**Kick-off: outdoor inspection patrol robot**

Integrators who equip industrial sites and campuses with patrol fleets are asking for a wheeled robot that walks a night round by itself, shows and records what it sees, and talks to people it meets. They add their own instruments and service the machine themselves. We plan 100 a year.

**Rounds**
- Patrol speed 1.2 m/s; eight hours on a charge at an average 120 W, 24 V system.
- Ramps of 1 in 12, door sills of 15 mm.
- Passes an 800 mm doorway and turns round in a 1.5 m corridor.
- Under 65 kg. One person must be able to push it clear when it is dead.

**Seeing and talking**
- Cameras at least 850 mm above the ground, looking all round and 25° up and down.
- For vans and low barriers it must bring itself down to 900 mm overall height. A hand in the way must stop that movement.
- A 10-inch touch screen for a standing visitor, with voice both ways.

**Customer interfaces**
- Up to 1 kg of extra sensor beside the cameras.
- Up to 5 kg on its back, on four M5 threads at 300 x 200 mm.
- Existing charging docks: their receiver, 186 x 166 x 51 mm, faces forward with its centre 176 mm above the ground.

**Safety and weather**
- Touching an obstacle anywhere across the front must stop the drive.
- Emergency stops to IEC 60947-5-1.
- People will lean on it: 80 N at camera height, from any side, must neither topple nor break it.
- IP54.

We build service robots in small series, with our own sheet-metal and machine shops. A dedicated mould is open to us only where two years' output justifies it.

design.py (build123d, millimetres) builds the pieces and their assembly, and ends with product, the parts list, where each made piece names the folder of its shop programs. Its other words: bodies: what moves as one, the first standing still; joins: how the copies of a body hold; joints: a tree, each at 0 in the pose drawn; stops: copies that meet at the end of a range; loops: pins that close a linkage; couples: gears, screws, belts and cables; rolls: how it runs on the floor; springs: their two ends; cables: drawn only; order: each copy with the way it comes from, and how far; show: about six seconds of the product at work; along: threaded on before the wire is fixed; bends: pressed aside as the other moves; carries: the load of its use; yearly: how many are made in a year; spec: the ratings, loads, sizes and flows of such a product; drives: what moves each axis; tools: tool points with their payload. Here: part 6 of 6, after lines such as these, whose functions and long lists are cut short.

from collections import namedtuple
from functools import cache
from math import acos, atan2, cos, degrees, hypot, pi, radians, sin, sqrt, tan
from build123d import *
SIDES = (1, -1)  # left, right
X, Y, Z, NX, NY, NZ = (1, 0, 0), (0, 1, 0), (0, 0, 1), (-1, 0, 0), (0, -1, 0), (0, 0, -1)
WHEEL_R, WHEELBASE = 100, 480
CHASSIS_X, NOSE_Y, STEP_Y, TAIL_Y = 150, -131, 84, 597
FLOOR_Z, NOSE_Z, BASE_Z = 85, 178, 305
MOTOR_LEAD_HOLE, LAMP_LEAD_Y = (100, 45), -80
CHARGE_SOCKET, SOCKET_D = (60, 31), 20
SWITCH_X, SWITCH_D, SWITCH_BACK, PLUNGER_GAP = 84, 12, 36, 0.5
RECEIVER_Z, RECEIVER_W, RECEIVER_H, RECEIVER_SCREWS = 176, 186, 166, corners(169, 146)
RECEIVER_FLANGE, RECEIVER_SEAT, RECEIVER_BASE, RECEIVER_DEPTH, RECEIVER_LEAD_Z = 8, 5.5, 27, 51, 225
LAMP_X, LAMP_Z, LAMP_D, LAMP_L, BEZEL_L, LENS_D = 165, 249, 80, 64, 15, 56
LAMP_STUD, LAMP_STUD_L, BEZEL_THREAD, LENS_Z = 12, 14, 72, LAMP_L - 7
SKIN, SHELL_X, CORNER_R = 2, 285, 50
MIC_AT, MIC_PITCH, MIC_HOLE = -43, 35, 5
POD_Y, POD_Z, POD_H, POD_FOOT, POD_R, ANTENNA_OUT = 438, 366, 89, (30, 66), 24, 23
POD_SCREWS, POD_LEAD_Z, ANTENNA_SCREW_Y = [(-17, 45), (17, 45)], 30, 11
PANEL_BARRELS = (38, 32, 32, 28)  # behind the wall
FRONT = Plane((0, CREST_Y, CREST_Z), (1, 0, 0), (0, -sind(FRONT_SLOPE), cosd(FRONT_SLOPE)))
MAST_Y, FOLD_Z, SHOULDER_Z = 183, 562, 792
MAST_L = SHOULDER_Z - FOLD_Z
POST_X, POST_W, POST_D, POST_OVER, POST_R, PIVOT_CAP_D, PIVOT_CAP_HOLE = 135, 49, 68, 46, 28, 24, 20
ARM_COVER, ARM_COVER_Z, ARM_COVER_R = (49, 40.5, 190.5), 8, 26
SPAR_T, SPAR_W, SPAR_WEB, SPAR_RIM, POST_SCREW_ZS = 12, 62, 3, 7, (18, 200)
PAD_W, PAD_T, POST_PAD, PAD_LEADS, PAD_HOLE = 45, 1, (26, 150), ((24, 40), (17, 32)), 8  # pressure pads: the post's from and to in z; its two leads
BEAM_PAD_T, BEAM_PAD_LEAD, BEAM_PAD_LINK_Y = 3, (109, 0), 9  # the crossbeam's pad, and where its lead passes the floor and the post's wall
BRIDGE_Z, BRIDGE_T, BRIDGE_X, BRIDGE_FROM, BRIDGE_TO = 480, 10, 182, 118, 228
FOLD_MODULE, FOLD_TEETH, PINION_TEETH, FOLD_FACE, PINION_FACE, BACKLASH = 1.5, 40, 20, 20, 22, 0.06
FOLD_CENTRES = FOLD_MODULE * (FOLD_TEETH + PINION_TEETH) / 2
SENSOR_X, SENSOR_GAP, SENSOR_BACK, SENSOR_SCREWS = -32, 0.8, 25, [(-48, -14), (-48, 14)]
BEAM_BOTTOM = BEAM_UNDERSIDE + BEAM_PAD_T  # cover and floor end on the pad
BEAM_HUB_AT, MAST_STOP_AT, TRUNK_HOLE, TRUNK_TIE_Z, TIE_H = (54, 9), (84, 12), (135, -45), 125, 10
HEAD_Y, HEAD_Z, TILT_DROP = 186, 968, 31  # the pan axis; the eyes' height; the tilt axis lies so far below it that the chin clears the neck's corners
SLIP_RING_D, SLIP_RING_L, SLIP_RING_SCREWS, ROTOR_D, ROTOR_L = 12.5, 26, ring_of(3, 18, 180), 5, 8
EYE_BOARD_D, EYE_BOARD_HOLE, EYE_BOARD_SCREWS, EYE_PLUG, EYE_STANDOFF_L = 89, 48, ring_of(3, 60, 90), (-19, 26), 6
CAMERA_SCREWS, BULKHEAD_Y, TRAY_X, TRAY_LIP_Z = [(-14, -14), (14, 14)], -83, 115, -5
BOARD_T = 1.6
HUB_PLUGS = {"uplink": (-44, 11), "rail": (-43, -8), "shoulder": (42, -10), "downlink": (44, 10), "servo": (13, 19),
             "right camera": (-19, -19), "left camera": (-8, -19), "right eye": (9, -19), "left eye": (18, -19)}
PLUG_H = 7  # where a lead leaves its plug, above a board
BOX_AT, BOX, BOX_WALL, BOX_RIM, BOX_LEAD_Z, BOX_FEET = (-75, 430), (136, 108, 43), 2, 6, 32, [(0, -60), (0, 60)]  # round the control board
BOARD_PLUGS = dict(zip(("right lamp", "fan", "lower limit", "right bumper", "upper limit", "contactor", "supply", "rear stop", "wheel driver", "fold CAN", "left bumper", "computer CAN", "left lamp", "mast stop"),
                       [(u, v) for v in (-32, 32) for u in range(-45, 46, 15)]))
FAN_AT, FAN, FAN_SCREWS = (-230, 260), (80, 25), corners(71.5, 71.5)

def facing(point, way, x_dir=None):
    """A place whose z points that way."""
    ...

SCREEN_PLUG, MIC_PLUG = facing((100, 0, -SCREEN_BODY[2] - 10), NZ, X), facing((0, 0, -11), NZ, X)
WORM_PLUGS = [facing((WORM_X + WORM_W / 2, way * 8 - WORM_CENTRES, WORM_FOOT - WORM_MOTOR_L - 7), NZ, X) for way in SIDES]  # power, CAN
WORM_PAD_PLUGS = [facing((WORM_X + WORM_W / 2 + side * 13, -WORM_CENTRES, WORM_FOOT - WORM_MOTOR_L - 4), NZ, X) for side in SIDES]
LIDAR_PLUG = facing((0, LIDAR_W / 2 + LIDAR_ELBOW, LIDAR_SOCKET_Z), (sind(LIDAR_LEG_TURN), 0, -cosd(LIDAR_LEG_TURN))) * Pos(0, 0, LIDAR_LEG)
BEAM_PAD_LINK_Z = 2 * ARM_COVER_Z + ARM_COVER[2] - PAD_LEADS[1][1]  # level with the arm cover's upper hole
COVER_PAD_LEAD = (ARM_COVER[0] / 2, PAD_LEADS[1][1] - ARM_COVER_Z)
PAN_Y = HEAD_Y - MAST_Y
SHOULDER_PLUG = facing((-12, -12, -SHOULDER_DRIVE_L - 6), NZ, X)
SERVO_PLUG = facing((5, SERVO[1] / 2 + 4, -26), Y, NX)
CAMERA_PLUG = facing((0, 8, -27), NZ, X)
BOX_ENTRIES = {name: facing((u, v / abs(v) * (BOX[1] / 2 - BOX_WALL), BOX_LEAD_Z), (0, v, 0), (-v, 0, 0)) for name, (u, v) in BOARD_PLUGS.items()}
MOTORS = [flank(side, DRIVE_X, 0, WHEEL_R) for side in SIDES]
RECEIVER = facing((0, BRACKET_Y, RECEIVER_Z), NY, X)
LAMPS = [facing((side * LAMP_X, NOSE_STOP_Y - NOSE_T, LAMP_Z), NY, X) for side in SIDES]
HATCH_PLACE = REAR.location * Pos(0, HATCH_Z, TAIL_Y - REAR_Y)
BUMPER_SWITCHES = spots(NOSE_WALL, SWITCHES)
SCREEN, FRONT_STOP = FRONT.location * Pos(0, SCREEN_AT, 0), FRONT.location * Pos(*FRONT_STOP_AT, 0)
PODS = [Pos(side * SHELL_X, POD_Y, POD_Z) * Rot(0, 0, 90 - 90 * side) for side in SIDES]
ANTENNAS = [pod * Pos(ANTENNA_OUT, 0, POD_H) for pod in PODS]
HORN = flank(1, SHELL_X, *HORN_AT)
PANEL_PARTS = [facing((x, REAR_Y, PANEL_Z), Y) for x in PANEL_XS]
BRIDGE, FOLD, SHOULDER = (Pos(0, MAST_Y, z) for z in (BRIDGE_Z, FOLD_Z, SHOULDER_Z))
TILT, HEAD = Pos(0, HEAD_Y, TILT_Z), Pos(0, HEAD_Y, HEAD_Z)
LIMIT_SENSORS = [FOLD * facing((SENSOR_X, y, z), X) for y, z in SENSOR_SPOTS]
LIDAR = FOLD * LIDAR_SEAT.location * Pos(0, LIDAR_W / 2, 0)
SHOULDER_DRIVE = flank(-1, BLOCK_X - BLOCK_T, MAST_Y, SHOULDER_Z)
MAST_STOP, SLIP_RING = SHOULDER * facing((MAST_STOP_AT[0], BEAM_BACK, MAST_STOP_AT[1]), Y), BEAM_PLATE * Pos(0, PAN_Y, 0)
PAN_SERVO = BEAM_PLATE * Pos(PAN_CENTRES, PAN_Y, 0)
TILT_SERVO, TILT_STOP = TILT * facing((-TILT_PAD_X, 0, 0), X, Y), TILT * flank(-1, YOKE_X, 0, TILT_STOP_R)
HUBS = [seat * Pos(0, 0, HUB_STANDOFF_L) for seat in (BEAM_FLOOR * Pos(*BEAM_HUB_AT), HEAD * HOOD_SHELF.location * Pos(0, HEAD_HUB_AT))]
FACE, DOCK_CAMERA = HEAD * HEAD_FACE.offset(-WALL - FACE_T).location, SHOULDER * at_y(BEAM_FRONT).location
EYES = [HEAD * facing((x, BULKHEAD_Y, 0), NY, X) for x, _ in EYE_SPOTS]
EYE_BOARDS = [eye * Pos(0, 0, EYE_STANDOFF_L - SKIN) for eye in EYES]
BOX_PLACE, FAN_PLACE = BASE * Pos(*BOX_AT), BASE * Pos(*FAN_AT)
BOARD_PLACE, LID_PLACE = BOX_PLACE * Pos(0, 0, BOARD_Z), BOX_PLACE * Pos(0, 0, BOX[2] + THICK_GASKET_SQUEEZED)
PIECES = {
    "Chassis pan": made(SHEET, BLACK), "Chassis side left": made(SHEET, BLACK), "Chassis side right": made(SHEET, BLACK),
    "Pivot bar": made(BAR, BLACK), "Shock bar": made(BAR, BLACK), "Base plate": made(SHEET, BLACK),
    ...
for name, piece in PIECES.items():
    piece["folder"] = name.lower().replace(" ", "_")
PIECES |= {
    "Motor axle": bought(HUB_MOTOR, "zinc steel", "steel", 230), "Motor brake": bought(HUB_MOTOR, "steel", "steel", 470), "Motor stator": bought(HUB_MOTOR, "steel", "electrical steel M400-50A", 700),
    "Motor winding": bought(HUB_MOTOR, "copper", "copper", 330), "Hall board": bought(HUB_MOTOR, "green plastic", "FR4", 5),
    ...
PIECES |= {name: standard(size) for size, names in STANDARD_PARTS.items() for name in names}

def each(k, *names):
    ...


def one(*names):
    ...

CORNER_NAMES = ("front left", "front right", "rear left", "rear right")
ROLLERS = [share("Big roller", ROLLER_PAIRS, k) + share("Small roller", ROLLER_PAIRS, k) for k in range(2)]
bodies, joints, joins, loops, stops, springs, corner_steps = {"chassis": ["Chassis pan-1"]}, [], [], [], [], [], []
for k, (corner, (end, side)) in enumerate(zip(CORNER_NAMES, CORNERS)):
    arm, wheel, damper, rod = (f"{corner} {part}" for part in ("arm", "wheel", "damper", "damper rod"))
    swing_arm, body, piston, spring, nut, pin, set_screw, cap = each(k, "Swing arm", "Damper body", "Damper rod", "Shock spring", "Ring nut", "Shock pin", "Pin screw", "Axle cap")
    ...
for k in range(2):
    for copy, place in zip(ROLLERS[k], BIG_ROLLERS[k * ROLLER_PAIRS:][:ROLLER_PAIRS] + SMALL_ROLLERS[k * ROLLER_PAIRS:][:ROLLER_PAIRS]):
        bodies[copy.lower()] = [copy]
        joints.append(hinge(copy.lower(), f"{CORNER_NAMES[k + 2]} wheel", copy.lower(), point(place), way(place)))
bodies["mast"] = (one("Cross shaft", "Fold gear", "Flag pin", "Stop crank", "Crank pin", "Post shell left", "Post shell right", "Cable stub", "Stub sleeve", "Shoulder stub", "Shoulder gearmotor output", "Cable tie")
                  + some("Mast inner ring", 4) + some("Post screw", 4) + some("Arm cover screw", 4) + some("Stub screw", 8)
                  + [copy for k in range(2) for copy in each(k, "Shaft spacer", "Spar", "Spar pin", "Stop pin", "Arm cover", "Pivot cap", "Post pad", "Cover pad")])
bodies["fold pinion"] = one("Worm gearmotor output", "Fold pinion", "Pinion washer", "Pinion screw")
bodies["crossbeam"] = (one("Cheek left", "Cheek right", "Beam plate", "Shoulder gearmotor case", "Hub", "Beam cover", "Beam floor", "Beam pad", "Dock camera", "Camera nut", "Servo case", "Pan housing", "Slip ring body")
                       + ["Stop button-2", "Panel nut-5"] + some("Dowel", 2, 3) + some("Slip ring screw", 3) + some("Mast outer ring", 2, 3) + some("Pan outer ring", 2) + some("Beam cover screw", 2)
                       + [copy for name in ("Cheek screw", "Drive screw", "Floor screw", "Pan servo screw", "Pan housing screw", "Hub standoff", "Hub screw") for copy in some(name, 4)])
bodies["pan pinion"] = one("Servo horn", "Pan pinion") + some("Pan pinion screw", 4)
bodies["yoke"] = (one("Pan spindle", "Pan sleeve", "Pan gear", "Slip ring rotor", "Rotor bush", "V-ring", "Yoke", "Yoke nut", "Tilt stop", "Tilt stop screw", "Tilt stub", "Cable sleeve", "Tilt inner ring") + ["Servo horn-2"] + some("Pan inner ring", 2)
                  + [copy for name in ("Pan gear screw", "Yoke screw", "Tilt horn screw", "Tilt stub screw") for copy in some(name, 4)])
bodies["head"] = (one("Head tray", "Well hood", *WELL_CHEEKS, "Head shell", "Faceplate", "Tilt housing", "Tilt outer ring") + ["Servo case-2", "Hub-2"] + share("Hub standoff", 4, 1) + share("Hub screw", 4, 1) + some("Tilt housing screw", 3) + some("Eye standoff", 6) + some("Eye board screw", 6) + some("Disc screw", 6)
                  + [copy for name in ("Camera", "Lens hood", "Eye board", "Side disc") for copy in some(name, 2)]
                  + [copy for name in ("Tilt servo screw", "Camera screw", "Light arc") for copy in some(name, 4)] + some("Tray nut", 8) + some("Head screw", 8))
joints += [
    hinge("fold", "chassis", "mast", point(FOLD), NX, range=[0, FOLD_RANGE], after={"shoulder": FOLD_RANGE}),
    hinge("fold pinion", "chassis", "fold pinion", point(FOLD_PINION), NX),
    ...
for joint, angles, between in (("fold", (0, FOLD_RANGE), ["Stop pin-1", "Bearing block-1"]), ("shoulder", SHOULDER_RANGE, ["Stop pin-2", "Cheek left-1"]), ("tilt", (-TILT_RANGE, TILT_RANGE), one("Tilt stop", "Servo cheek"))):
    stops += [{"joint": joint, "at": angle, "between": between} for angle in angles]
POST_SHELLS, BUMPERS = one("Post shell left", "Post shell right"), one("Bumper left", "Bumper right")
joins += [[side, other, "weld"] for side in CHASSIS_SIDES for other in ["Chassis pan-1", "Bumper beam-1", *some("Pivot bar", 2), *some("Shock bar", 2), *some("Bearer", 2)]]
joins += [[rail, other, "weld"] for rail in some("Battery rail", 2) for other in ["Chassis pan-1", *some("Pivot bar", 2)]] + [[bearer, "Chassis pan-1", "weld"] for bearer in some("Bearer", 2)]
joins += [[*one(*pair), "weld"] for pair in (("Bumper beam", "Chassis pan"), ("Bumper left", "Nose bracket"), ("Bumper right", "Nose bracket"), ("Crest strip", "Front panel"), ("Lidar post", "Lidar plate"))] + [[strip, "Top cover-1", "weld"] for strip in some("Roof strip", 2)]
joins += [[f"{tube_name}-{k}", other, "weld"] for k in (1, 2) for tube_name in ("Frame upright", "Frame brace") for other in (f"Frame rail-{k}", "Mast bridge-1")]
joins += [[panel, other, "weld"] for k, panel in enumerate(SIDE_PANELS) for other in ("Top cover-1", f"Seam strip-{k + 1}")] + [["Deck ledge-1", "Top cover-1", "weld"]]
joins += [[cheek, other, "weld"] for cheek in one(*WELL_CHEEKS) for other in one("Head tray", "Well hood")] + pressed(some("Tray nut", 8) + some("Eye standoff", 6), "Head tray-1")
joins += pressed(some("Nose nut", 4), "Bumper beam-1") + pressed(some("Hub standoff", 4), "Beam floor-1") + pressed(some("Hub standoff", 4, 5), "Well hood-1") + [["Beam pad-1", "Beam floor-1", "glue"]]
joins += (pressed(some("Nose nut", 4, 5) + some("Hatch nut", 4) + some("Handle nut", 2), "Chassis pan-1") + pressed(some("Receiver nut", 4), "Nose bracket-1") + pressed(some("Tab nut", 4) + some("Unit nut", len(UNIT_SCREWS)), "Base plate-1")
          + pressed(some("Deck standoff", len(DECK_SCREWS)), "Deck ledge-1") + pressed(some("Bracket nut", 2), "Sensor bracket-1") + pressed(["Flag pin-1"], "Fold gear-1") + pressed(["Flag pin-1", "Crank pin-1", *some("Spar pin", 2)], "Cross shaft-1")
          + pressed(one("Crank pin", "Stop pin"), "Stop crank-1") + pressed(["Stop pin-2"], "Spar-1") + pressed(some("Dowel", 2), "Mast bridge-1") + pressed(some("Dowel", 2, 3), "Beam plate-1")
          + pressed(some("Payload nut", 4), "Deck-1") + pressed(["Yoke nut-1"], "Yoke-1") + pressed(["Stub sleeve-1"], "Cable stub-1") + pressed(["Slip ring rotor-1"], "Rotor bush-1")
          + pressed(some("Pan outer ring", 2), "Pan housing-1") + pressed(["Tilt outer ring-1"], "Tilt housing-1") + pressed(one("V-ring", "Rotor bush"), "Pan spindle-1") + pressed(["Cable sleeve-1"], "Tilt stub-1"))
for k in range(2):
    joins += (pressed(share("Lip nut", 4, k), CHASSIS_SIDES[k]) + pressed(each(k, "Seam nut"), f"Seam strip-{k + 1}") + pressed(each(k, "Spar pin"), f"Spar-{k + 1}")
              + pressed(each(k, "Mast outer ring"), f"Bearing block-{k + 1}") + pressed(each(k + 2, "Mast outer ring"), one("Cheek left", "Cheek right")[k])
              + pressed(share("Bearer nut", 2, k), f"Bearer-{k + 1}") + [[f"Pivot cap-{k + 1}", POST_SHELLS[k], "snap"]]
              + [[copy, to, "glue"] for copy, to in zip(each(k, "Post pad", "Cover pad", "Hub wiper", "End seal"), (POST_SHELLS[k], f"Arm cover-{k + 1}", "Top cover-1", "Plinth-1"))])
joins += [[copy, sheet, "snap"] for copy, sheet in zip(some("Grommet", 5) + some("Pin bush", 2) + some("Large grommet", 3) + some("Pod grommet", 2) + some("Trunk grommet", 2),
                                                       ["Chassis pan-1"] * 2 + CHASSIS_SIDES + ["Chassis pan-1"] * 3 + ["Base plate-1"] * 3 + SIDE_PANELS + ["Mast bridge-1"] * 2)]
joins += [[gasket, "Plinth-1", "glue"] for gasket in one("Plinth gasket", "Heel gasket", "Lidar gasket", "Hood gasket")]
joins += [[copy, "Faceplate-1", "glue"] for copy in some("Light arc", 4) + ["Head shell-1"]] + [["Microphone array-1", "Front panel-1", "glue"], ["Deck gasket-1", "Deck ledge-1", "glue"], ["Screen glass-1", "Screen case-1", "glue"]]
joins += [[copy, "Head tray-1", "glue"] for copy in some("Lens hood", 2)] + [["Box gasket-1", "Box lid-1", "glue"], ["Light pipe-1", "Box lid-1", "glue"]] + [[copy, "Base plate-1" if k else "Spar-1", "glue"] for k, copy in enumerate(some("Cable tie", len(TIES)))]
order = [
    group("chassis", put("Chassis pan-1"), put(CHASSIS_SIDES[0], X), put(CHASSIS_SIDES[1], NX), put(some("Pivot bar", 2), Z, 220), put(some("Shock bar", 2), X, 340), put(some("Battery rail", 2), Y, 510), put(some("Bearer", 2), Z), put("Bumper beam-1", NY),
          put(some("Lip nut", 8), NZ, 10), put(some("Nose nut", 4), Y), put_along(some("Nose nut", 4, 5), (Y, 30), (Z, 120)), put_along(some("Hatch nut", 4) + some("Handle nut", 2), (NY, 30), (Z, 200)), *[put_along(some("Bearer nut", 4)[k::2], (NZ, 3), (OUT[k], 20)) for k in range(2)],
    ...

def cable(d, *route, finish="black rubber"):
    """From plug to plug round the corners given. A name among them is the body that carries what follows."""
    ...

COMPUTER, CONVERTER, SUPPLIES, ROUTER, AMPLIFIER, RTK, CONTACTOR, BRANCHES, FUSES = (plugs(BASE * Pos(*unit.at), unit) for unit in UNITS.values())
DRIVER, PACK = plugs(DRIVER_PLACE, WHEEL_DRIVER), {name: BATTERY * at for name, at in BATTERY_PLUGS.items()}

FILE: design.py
LOWER_HUB, UPPER_HUB = ({name: hub * Pos(*at, BOARD_T + PLUG_H) for name, at in HUB_PLUGS.items()} for hub in HUBS)
FROM_BOARD = {name: (BOARD_PLACE * Pos(*at, BOARD_T + PLUG_H), BOX_PLACE * Pos(*at, BOX_LEAD_Z), BOX_PLACE * BOX_ENTRIES[name] * Pos(0, 0, 8)) for name, at in BOARD_PLUGS.items()}
TO_BOARD = {name: stations[::-1] for name, stations in FROM_BOARD.items()}
FOLD_MOTOR = [FOLD * Pos(0, 0, -FOLD_CENTRES) * at for at in WORM_PLUGS + WORM_PAD_PLUGS]
BACKS = [place * facing((0, 0, -length), NZ) for place, length in zip(PANEL_PARTS, PANEL_BARRELS)]
RED, BLUE, GREY = "red rubber", "blue rubber", "grey rubber"


def motor_lead(k):
    """Out of the axle, with a loop for the arm's swing, and up through the grommet."""
    side, (x, y) = SIDES[k], MOTOR_LEAD_HOLE
    return f"{CORNER_NAMES[k]} arm", MOTORS[k] * Pos(0, 0, -12), (side * (x + 30), 0, WHEEL_R), "chassis", (side * x, y, WHEEL_R + 35)


def antenna_lead(k, lead):
    """Down the pod and in through the grommet, beside its fellow."""
    pod, apart = PODS[k], 1.7 * SIDES[lead]
    return ANTENNAS[k] * Pos(0, apart, -8), pod * Pos(ANTENNA_OUT, apart, POD_LEAD_Z), pod * Pos(-10, apart, POD_LEAD_Z), pod * Pos(-25, 4 * apart, POD_LEAD_Z)


def up_to_post(side, across, ahead, in_notch):
    """Up through the bridge's grommet, beside its fellows, and with a bow through the notch in the post's hub."""
    x, y = side * (TRUNK_HOLE[0] + across), MAST_Y + TRUNK_HOLE[1] + ahead
    return (x, y, BRIDGE_Z - 30), (x, y, BRIDGE_Z + 20 - 1.5 * ahead), "mast", (side * in_notch, MAST_Y + 12, FOLD_Z - 42 - 1.5 * ahead)


def down_to(socket, height):
    return socket * Pos(0, 0, height), socket


def in_beam(*points):
    return [SHOULDER * Pos(*at) for at in points]


def trunk(k):
    """Through the tie on the left spar, then loose along the shoulder axis to the hub; it is torsion cable, and twists over 200 mm."""
    post, tied, apart = POST_X + 33, POST_X + SPAR_WEB + TIE_H, 2.7 * SIDES[k]
    return ((TRUNK_HOLE[0] + 3 * apart, MAST_Y + TRUNK_HOLE[1], BRIDGE_Z - 70), *up_to_post(1, apart, 0, post + apart), (post + apart, MAST_Y + 12, FOLD_Z + 40),
            (tied + 10 + apart, MAST_Y + 6 + apart, FOLD_Z + 70), *[(tied, MAST_Y + apart, FOLD_Z + TRUNK_TIE_Z + up) for up in (-20, 20)], (post, MAST_Y + apart, FOLD_Z + 190),
            (post, MAST_Y + apart, SHOULDER_Z), "crossbeam", *in_beam((96, apart, 0), (72, (15, -2)[k], -5)), *down_to(LOWER_HUB[("uplink", "rail")[k]], 16.5))


def pad_leads(k):
    """From the fold motor up to the post's pad, and on from that to the arm cover's."""
    side, ((x, z), (link_x, link_z)), motor = SIDES[k], PAD_LEADS, FOLD_MOTOR[2 + k]
    x, link_x, cover_x, low, y = POST_X + x, POST_X + link_x, POST_X + POST_W + COVER_PAD_LEAD[0], motor.position.Z - 16, MAST_Y + TRUNK_HOLE[1] - 4.3
    on_mast = lambda *spots: [FOLD * Pos(side * u, v, w) for u, v, w in spots]
    return (cable(2.5, motor, motor * Pos(0, 0, 16), (side * 100, y - 12, low), (side * TRUNK_HOLE[0], y - 12, low), (side * TRUNK_HOLE[0], y - 12, BRIDGE_Z - 60), *up_to_post(side, 0, -4.3, x), *on_mast((x, 12, z), (x, POST_D / 2, z)), finish=GREY),
            cable(2.5, "mast", *on_mast((link_x, POST_D / 2, link_z), (link_x, 0, link_z), (cover_x, 0, link_z), (cover_x, ARM_COVER[1] / 2, link_z)), finish=GREY))


def beam_pad_lead():
    """On from the left arm cover's pad, and under the trunk through the stub."""
    cover_x, y, z, under = POST_X + POST_W + COVER_PAD_LEAD[0], BEAM_PAD_LINK_Y, BEAM_PAD_LINK_Z, -4
    in_post = ((cover_x, ARM_COVER[1] / 2, z), (cover_x, y, z), (160, y, z), (160, y, z + 20), (163, 0, MAST_L - 18), (163, 0, MAST_L + under))
    return cable(2.5, "mast", *[FOLD * Pos(*at) for at in in_post], "crossbeam", *in_beam((*BEAM_PAD_LEAD, under), (*BEAM_PAD_LEAD, BEAM_BOTTOM)), finish=GREY)


def bumper_lead(k, x):
    """Inside the chassis: outward under the motor's lead, then up."""
    back_end, y = BUMPER_SWITCHES[k] * Pos(0, 0, -SWITCH_BACK), NOSE_Y + SWITCH_BACK + 14
    return back_end, (back_end.position.X, y, back_end.position.Z), (x, y, back_end.position.Z), (x, y + 8, 235)


def lamp_lead(k):
    """With a bow for the nose's stroke."""
    side, y = SIDES[k], LAMP_LEAD_Y - 2.1
    return LAMPS[k] * Pos(0, 0, -LAMP_STUD_L), (side * LAMP_X, NOSE_Y + 5, LAMP_Z), (side * (LAMP_X + 15), y - 20, LAMP_Z), (side * (LAMP_X + 15), y, LAMP_Z), (side * (CHASSIS_X - 8), y, LAMP_Z)


cables = [
    cable(9, PACK["load"], (90, 425, 205), (90, 425, 295), (75.3, 425, 330), (75.3, 425, 375), (75.3, 365, 375), (75.3, 365, 315), FUSES[3], finish=RED),  # battery
    cable(9, FUSES[1], (44.7, 340, 315), (-76, 340, 315), CONTACTOR[3], finish=RED),  # drive rail
    cable(9, CONTACTOR[0], (-94, -5, 315), (-104, -40, 315), (-104, -87, 315), (-104, -87, 250), (-20, -100, 250), (-20, -100, 190), DRIVER[1], finish=RED),  # wheel driver's supply
    cable(6, PACK["hand charger"], (-60, 420, 205), (-60, 420, 145), (60, 470, 145), (60, 530, 145), (-60, 530, 145), (-60, 530, 205), HATCH_PLACE * Pos(*CHARGE_SOCKET, SKIN - 22), finish=RED),  # hand charger, with a loop that lets the hatch come 250 mm away
    cable(6, RECEIVER * Pos(0, RECEIVER_LEAD_Z - RECEIVER_Z, -12), (0, NOSE_Y + 4, RECEIVER_LEAD_Z), (0, -75, 225), (-70, -60, 230), (-137, -15, 230), (-137, 80, 230), (-137, 140, 205), (-137, 420, 205), (-97, 420, 205), PACK["dock"], finish=RED),  # charging receiver
    cable(6, FUSES[0], (60, 175, 315), (-75, 175, 315), (-110, 175, 335), (-217, 175, 335), (-217, 130, 372), (-217, 8, 372), (-217, 8, 315), CONVERTER[1], finish=RED),  # converter's supply
    cable(7, CONVERTER[0], SUPPLIES[0], finish=RED),  # 12 V rail
    cable(4, FUSES[2], (60, 350, 315), (25, 350, 315), (-10, 350, 337), (-30, 350, 337), *TO_BOARD["supply"], finish=RED),  # control rail
    cable(6, CONTACTOR[1], (-76, 220, 315), (-27, 220, 315), BRANCHES[0], finish=RED),  # branch fuses' supply
    cable(4, BACKS[2], (150, 430, 334), (100, 430, 334), (100, 430, 180), (20, 430, 180), (20, 430, 210), (20, 405, 205), PACK["switch"]),  # power button
    cable(4, PACK["release"], (50, 400, 205), (50, 400, 240), (78, 428, 240), (78, 428, 270), (86, 440, 288), (86, 440, 322), (217, 480, 322), (217, 540, 322), BACKS[1] * Pos(3, 0, 12), BACKS[1] * Pos(3, 0, 0), finish=RED),  # release button's supply
    cable(4, BACKS[1] * Pos(-3, 0, 0), (223, 465, 334), (94, 438, 326), (94, 438, 285), (101, 400, 285), (101, 100, 285), (0, 60, 285), (0, -65, 285), (0, -65, 190), DRIVER[2], finish=RED),  # brake release
    cable(7, *motor_lead(0), (*MOTOR_LEAD_HOLE, NOSE_Z + 6), (100, 45, 215), (100, -85, 215), (40, -85, 190), DRIVER[4]),  # left hub motor
    cable(7, *motor_lead(1), (-MOTOR_LEAD_HOLE[0], MOTOR_LEAD_HOLE[1], NOSE_Z + 6), (-100, 45, 215), (-100, -85, 215), (-40, -85, 190), DRIVER[0]),  # right hub motor
    cable(5, BRANCHES[1], (-15, 215, 315), (-15, 190, 325), (-15, 166, 325), (39, 166, 325), FOLD_MOTOR[0], finish=RED),  # fold motor's supply
    cable(4, *FROM_BOARD["fold CAN"], (-90, 520, 337), (10, 520, 337), (10, 285, 337), (10, 265, 345), (10, 150, 345), (39, 150, 345), FOLD_MOTOR[1], finish=GREY),  # fold motor's CAN
    cable(4, *FROM_BOARD["wheel driver"], (-105, 530, 337), (80, 530, 337), (80, 435, 337), (80, 435, 295), (80, 85, 295), (20, 40, 295), (20, -65, 295), (20, -65, 190), DRIVER[3], finish=GREY),  # wheel driver's CAN, safe torque off and forward limit
    cable(4, *FROM_BOARD["computer CAN"], (-60, 505, 337), (-60, 505, 400), (-60, 350, 400), (-60, 350, 340), (-60, 305, 340), (-42.5, 275, 340), (-42.5, 200, 340), (-42.5, 160, 315), COMPUTER[1], finish=GREY),  # computer's CAN
    cable(4, *FROM_BOARD["contactor"], (-45, 340, 337), (-45, 340, 365), (-94, 340, 365), (-94, 340, 315), CONTACTOR[2]),  # contactor's coil and mirror contact
    cable(3, *FROM_BOARD["mast stop"], (-30, 510, 337), (-5, 510, 337), (15, 510, 345), (135, 510, 345), (135, 510, 390), (135, 160, 390), *up_to_post(1, 0, 4.5, 176), (176, MAST_Y + 12, FOLD_Z + 55),
          (151.9, MAST_Y, FOLD_Z + 107), (151.9, MAST_Y, FOLD_Z + 143), (173, MAST_Y, FOLD_Z + 188), (173, MAST_Y, SHOULDER_Z + 4), "crossbeam", SHOULDER * Pos(108, 0, 4), SHOULDER * Pos(MAST_STOP_AT[0], -6, MAST_STOP_AT[1]), MAST_STOP * Pos(0, 0, -PANEL_BARRELS[0])),  # crossbeam's stop button
    cable(4, BACKS[0], (-220, 545, 334), (-190, 545, 334), (-165, 545, 341), (-120, 545, 341), (-120, 515, 337), *TO_BOARD["rear stop"]),  # rear stop button
    cable(4, FRONT_STOP * Pos(0, 0, -PANEL_BARRELS[0]), FRONT_STOP * Pos(0, 0, -70), (-240, 130, 385), (-240, 500, 385), (-226, 545, 334), BACKS[0] * Pos(6, 0, 0)),  # front stop button, on to the rear one
    cable(4, *bumper_lead(0, 115), (110, -74, 265), (110, -74, 310), (105, 0, 310), (105, 455, 310), (0, 455, 310), (0, 505, 310), (-75, 505, 310), (-75, 505, 337), *TO_BOARD["left bumper"], finish=GREY),  # left bumper
    cable(4, *bumper_lead(1, -115), (-115, -73, 318), (-112, 205, 318), (-112, 230, 368), (-112, 305, 368), (-100, 325, 352), (-75, 325, 352), (-75, 350, 337), *TO_BOARD["right bumper"], finish=GREY),  # right bumper
    *pad_leads(0), *pad_leads(1), beam_pad_lead(),  # pressure pads
    cable(4, *lamp_lead(0), (115, -82.1, 249), (115, -82.1, 310), (115, 225, 310), (110, 245, 310), (110, 460, 310), (5, 460, 310), (5, 515, 310), (-45, 515, 310), (-45, 515, 337), *TO_BOARD["left lamp"]),  # left lamp
    cable(4, *lamp_lead(1), (-120, -82.1, 249), (-120, -82.1, 327), (-120, 225, 327), (-120, 250, 337), *TO_BOARD["right lamp"]),  # right lamp
    cable(4, FAN_PLACE * facing((20, FAN[0] / 2, 10), Y), (-210, 350, 315), (-145, 350, 315), (-125, 350, 310), (-105, 350, 310), (-105, 350, 337), *TO_BOARD["fan"]),  # fan
    cable(4, LIMIT_SENSORS[0] * facing((0, 0, -SENSOR_BACK), NZ), (-75, 201.4, 543.6), (-75, 201.4, 495), (-75, 305, 495), (-75, 305, 337), (-75, 335, 337), (-60, 360, 337), *TO_BOARD["upper limit"], finish=GREY),  # upper limit sensor
    cable(4, LIMIT_SENSORS[1] * facing((0, 0, -SENSOR_BACK), NZ), (-85, 164.6, 543.6), (-85, 164.6, 490), (-85, 305, 490), (-85, 305, 337), (-85, 335, 337), (-90, 355, 337), *TO_BOARD["lower limit"], finish=GREY),  # lower limit sensor
    cable(5, SUPPLIES[3], (-223, 95, 315), (-223, 95, 350), (-59.5, 95, 350), (-59.5, 95, 315), COMPUTER[0], finish=RED),  # computer's supply
    cable(4, SUPPLIES[2], (-237, 95, 315), (-237, 95, 360), (237, 95, 360), (237, 95, 315), ROUTER[4], finish=RED),  # router's supply
    cable(4, SUPPLIES[1], (-251, 190, 315), (-251, 220, 335), (-251, 310, 335), (-145, 310, 335), (-125, 310, 330), (175, 310, 330), (200, 310, 315), (224, 310, 315), AMPLIFIER[1], finish=RED),  # amplifier's supply
    cable(5, COMPUTER[7], (59.5, 95, 315), (59.5, 95, 350), (209, 95, 350), (209, 95, 315), ROUTER[2], finish=BLUE),  # Ethernet
    cable(5, BACKS[3], (-150, 555, 334), (-150, 530, 328), (-150, 245, 328), (125, 245, 328), (145, 245, 335), (170, 245, 335), (200, 245, 315), (251, 245, 315), ROUTER[5], finish=BLUE),  # service port
    cable(5, LIDAR * LIDAR_PLUG, LIDAR * LIDAR_PLUG * Pos(0, 0, 8), (24, MAST_Y + 21, FOLD_Z), (90, MAST_Y + 21, FOLD_Z), (90, MAST_Y + 21, FOLD_Z - 25), (90, 204, 490), (90, 152, 490), (190, 152, 490), (190, 150, 315), (223, 150, 315), ROUTER[3], finish=BLUE),  # lidar
    cable(5, SCREEN * SCREEN_PLUG, (100, 10, 415), (100, 105, 415), (100, 105, 315), (8.5, 105, 315), COMPUTER[4]),  # screen
    cable(3, FRONT.location * Pos(0, MIC_AT, -SKIN) * MIC_PLUG, (0, 80, 518), (0, 80, 400), (-25.5, 80, 400), (-25.5, 80, 315), COMPUTER[2]),  # microphones
    cable(3, COMPUTER[6], (42.5, 80, 315), (42.5, 105, 330), (42.5, 125, 330), (206, 125, 330), (206, 305, 330), (206, 330, 315), AMPLIFIER[0]),  # audio
    cable(4, HORN * facing((0, 0, -8), NZ), (260, 126, 478), (260, 126, 315), (260, 460, 315), (215, 460, 315), AMPLIFIER[2]),  # horn
    cable(4, RTK[1], (70, 465, 315), (70, 465, 345), (20, 465, 345), (20, 160, 345), (20, 160, 315), (-8.5, 160, 315), COMPUTER[3]),  # RTK data
    cable(3, *antenna_lead(0, 0), (205, 444.8, 396), (205, 444.8, 315), (88.7, 444.8, 315), RTK[2]),  # left antenna: GNSS
    cable(3, *antenna_lead(1, 1), (-160, 444.8, 396), (-140, 444.8, 405), (51.3, 444.8, 405), (51.3, 444.8, 315), RTK[0]),  # right antenna: GNSS
    cable(3, *antenna_lead(0, 1), (220, 431.2, 396), (220, 431.2, 340), (220, -10, 340), (237, -40, 340), (237, -60, 340), (237, -60, 315), ROUTER[1]),  # left antenna: cellular
    cable(3, *antenna_lead(1, 0), (-160, 431.2, 396), (-160, 431.2, 315), (-160, 360, 315), (165, 360, 315), (165, -60, 315), (223, -60, 315), ROUTER[0]),  # right antenna: cellular
    cable(5, COMPUTER[5], (25.5, 95, 315), (75, 95, 315), (115, 95, 340), (143.1, 95, 340), (143.1, 138, 340), *trunk(0)),  # trunk: USB and 12 V
    cable(5, BRANCHES[2], (-3, 200, 315), (-3, 170, 335), (-3, 138, 335), (126.9, 138, 335), *trunk(1), finish=RED),  # trunk: drive rail
    cable(4, "crossbeam", SHOULDER_DRIVE * SHOULDER_PLUG, *in_beam((-5, 12, -12), (40, 8, -10), (70, 7, -9.5)), *down_to(LOWER_HUB["shoulder"], 14)),  # shoulder motor
    cable(3, "crossbeam", PAN_SERVO * SERVO_PLUG, *in_beam((41, 28, 6), (15, 28, 10), (15, 28, -11)), *down_to(LOWER_HUB["servo"], 10.5)),  # pan servo
    cable(3, "crossbeam", DOCK_CAMERA * Pos(0, 0, -24), DOCK_CAMERA * Pos(0, 0, -35), *in_beam((25, -14, 0), (40, -34, 4), (66, -34, 4), (66, -14, -4)), *down_to(LOWER_HUB["left camera"], 12)),  # docking camera
    cable(4, "crossbeam", SLIP_RING * Pos(0, 0, -2.5), *in_beam((0, PAN_Y, 15), (0, 36, -8), (72, 36, -8)), *down_to(LOWER_HUB["downlink"], 13.5)),  # head, up to the slip ring
    cable(4, "yoke", SLIP_RING * Pos(0, 0, SLIP_RING_L + ROTOR_L), TILT, "head", TILT * Pos(88, 0, 0), (88, 268, 990), *down_to(UPPER_HUB["uplink"], 33)),  # head, on from the slip ring
    cable(3, "head", TILT_SERVO * SERVO_PLUG, (-95, 191, 975), (-95, 277, 975), *down_to(UPPER_HUB["servo"], 19)),  # tilt servo
    cable(3, "head", EYES[0] * Pos(0, 0, -SKIN) * CAMERA_PLUG, (58, 143, 976), (58, 143, 1006), *down_to(UPPER_HUB["left camera"], 46)),  # left camera
    cable(3, "head", EYES[1] * Pos(0, 0, -SKIN) * CAMERA_PLUG, (-58, 143, 976), (-58, 143, 1006), *down_to(UPPER_HUB["right camera"], 46)),  # right camera
    cable(2.5, "head", EYE_BOARDS[0] * facing((*EYE_PLUG, -4.5), NZ), (39, 114, 994), (39, 114, 1014), *down_to(UPPER_HUB["left eye"], 54)),  # left eye board
    cable(2.5, "head", EYE_BOARDS[1] * facing((*EYE_PLUG, -4.5), NZ), (-77, 114, 994), (-77, 114, 1014), *down_to(UPPER_HUB["right eye"], 54)),  # right eye board
]

product = {
    "name": "Wheeled inspection patrol robot",
    "yearly": 100,
    "pieces": PIECES, "bodies": bodies, "joins": joins, "joints": joints, "loops": loops, "stops": stops, "springs": springs,
    "couples": [{"follows": "fold pinion", "drive": "fold", "ratio": -FOLD_TEETH / PINION_TEETH, "between": ["Fold pinion-1", "Fold gear-1"]},
                {"follows": "pan pinion", "drive": "pan", "ratio": -1, "between": ["Pan pinion-1", "Pan gear-1"]}],
    "drives": [*[{"joint": f"{CORNER_NAMES[k]} wheel", "by": each(k, "Motor stator", "Motor magnets"), "rated": 7, "peak": 20, "speed": 690, "brake": True} for k in range(2)],
               {"joint": "fold", "by": one("Worm gearmotor case", "Worm gearmotor output"), "rated": 30, "peak": 30, "speed": 15, "brake": True},
               {"joint": "shoulder", "by": one("Shoulder gearmotor case", "Shoulder gearmotor output"), "rated": 15, "peak": 30, "speed": 15, "brake": True},
               {"joint": "pan", "by": each(0, "Servo case", "Servo horn"), "rated": 2, "peak": 4.4, "speed": 60},
               {"joint": "tilt", "by": each(1, "Servo case", "Servo horn"), "rated": 2, "peak": 4.4, "speed": 40}],
    "tools": [{"on": "Head tray-1", "at": [0, HEAD_Y + BULKHEAD_Y, HEAD_Z], "payload_kg": 1}],
    "rolls": {"along": NY, "wheels": [[f"{CORNER_NAMES[k]} wheel", f"Tyre-{k + 1}"] for k in range(2)] + [[f"{CORNER_NAMES[k + 2]} wheel", *ROLLERS[k]] for k in range(2)]},
    "carries": [{"on": ["Deck-1"], "newtons": 50}],
    "bends": [[f"Hub wiper-{k + 1}", other] for k in range(2) for other in (POST_SHELLS[k], *each(k, "Spar", "Post pad"), f"Post screw-{2 * k + 1}")],
    "cables": cables,
    "order": order,
    "show": [{"move": {"roll": 450}, "seconds": 1.5}, {"light": True, "move": {"pan": -70, "tilt": -15}, "seconds": 1}, {"move": {"pan": 110, "tilt": 20}, "seconds": 1.5},
             {"move": {"pan": 0, "tilt": 0, "shoulder": 30}, "seconds": 1}, {"move": {"fold": 90, "shoulder": 90}, "seconds": 1.5}, {"move": {"roll": 0, "fold": 0, "shoulder": 0}, "seconds": 1.5}],
    # The bays are vented and drained. IP54 rests on sealed units, the control box and the seals round the mast; crossbeam and head only shelter their varnished boards
    "spec": {"grams": 55500, "size": [None, None, 1038], "volts": 24, "watts": 120, "run_hours": 8, "ip": 54},
}
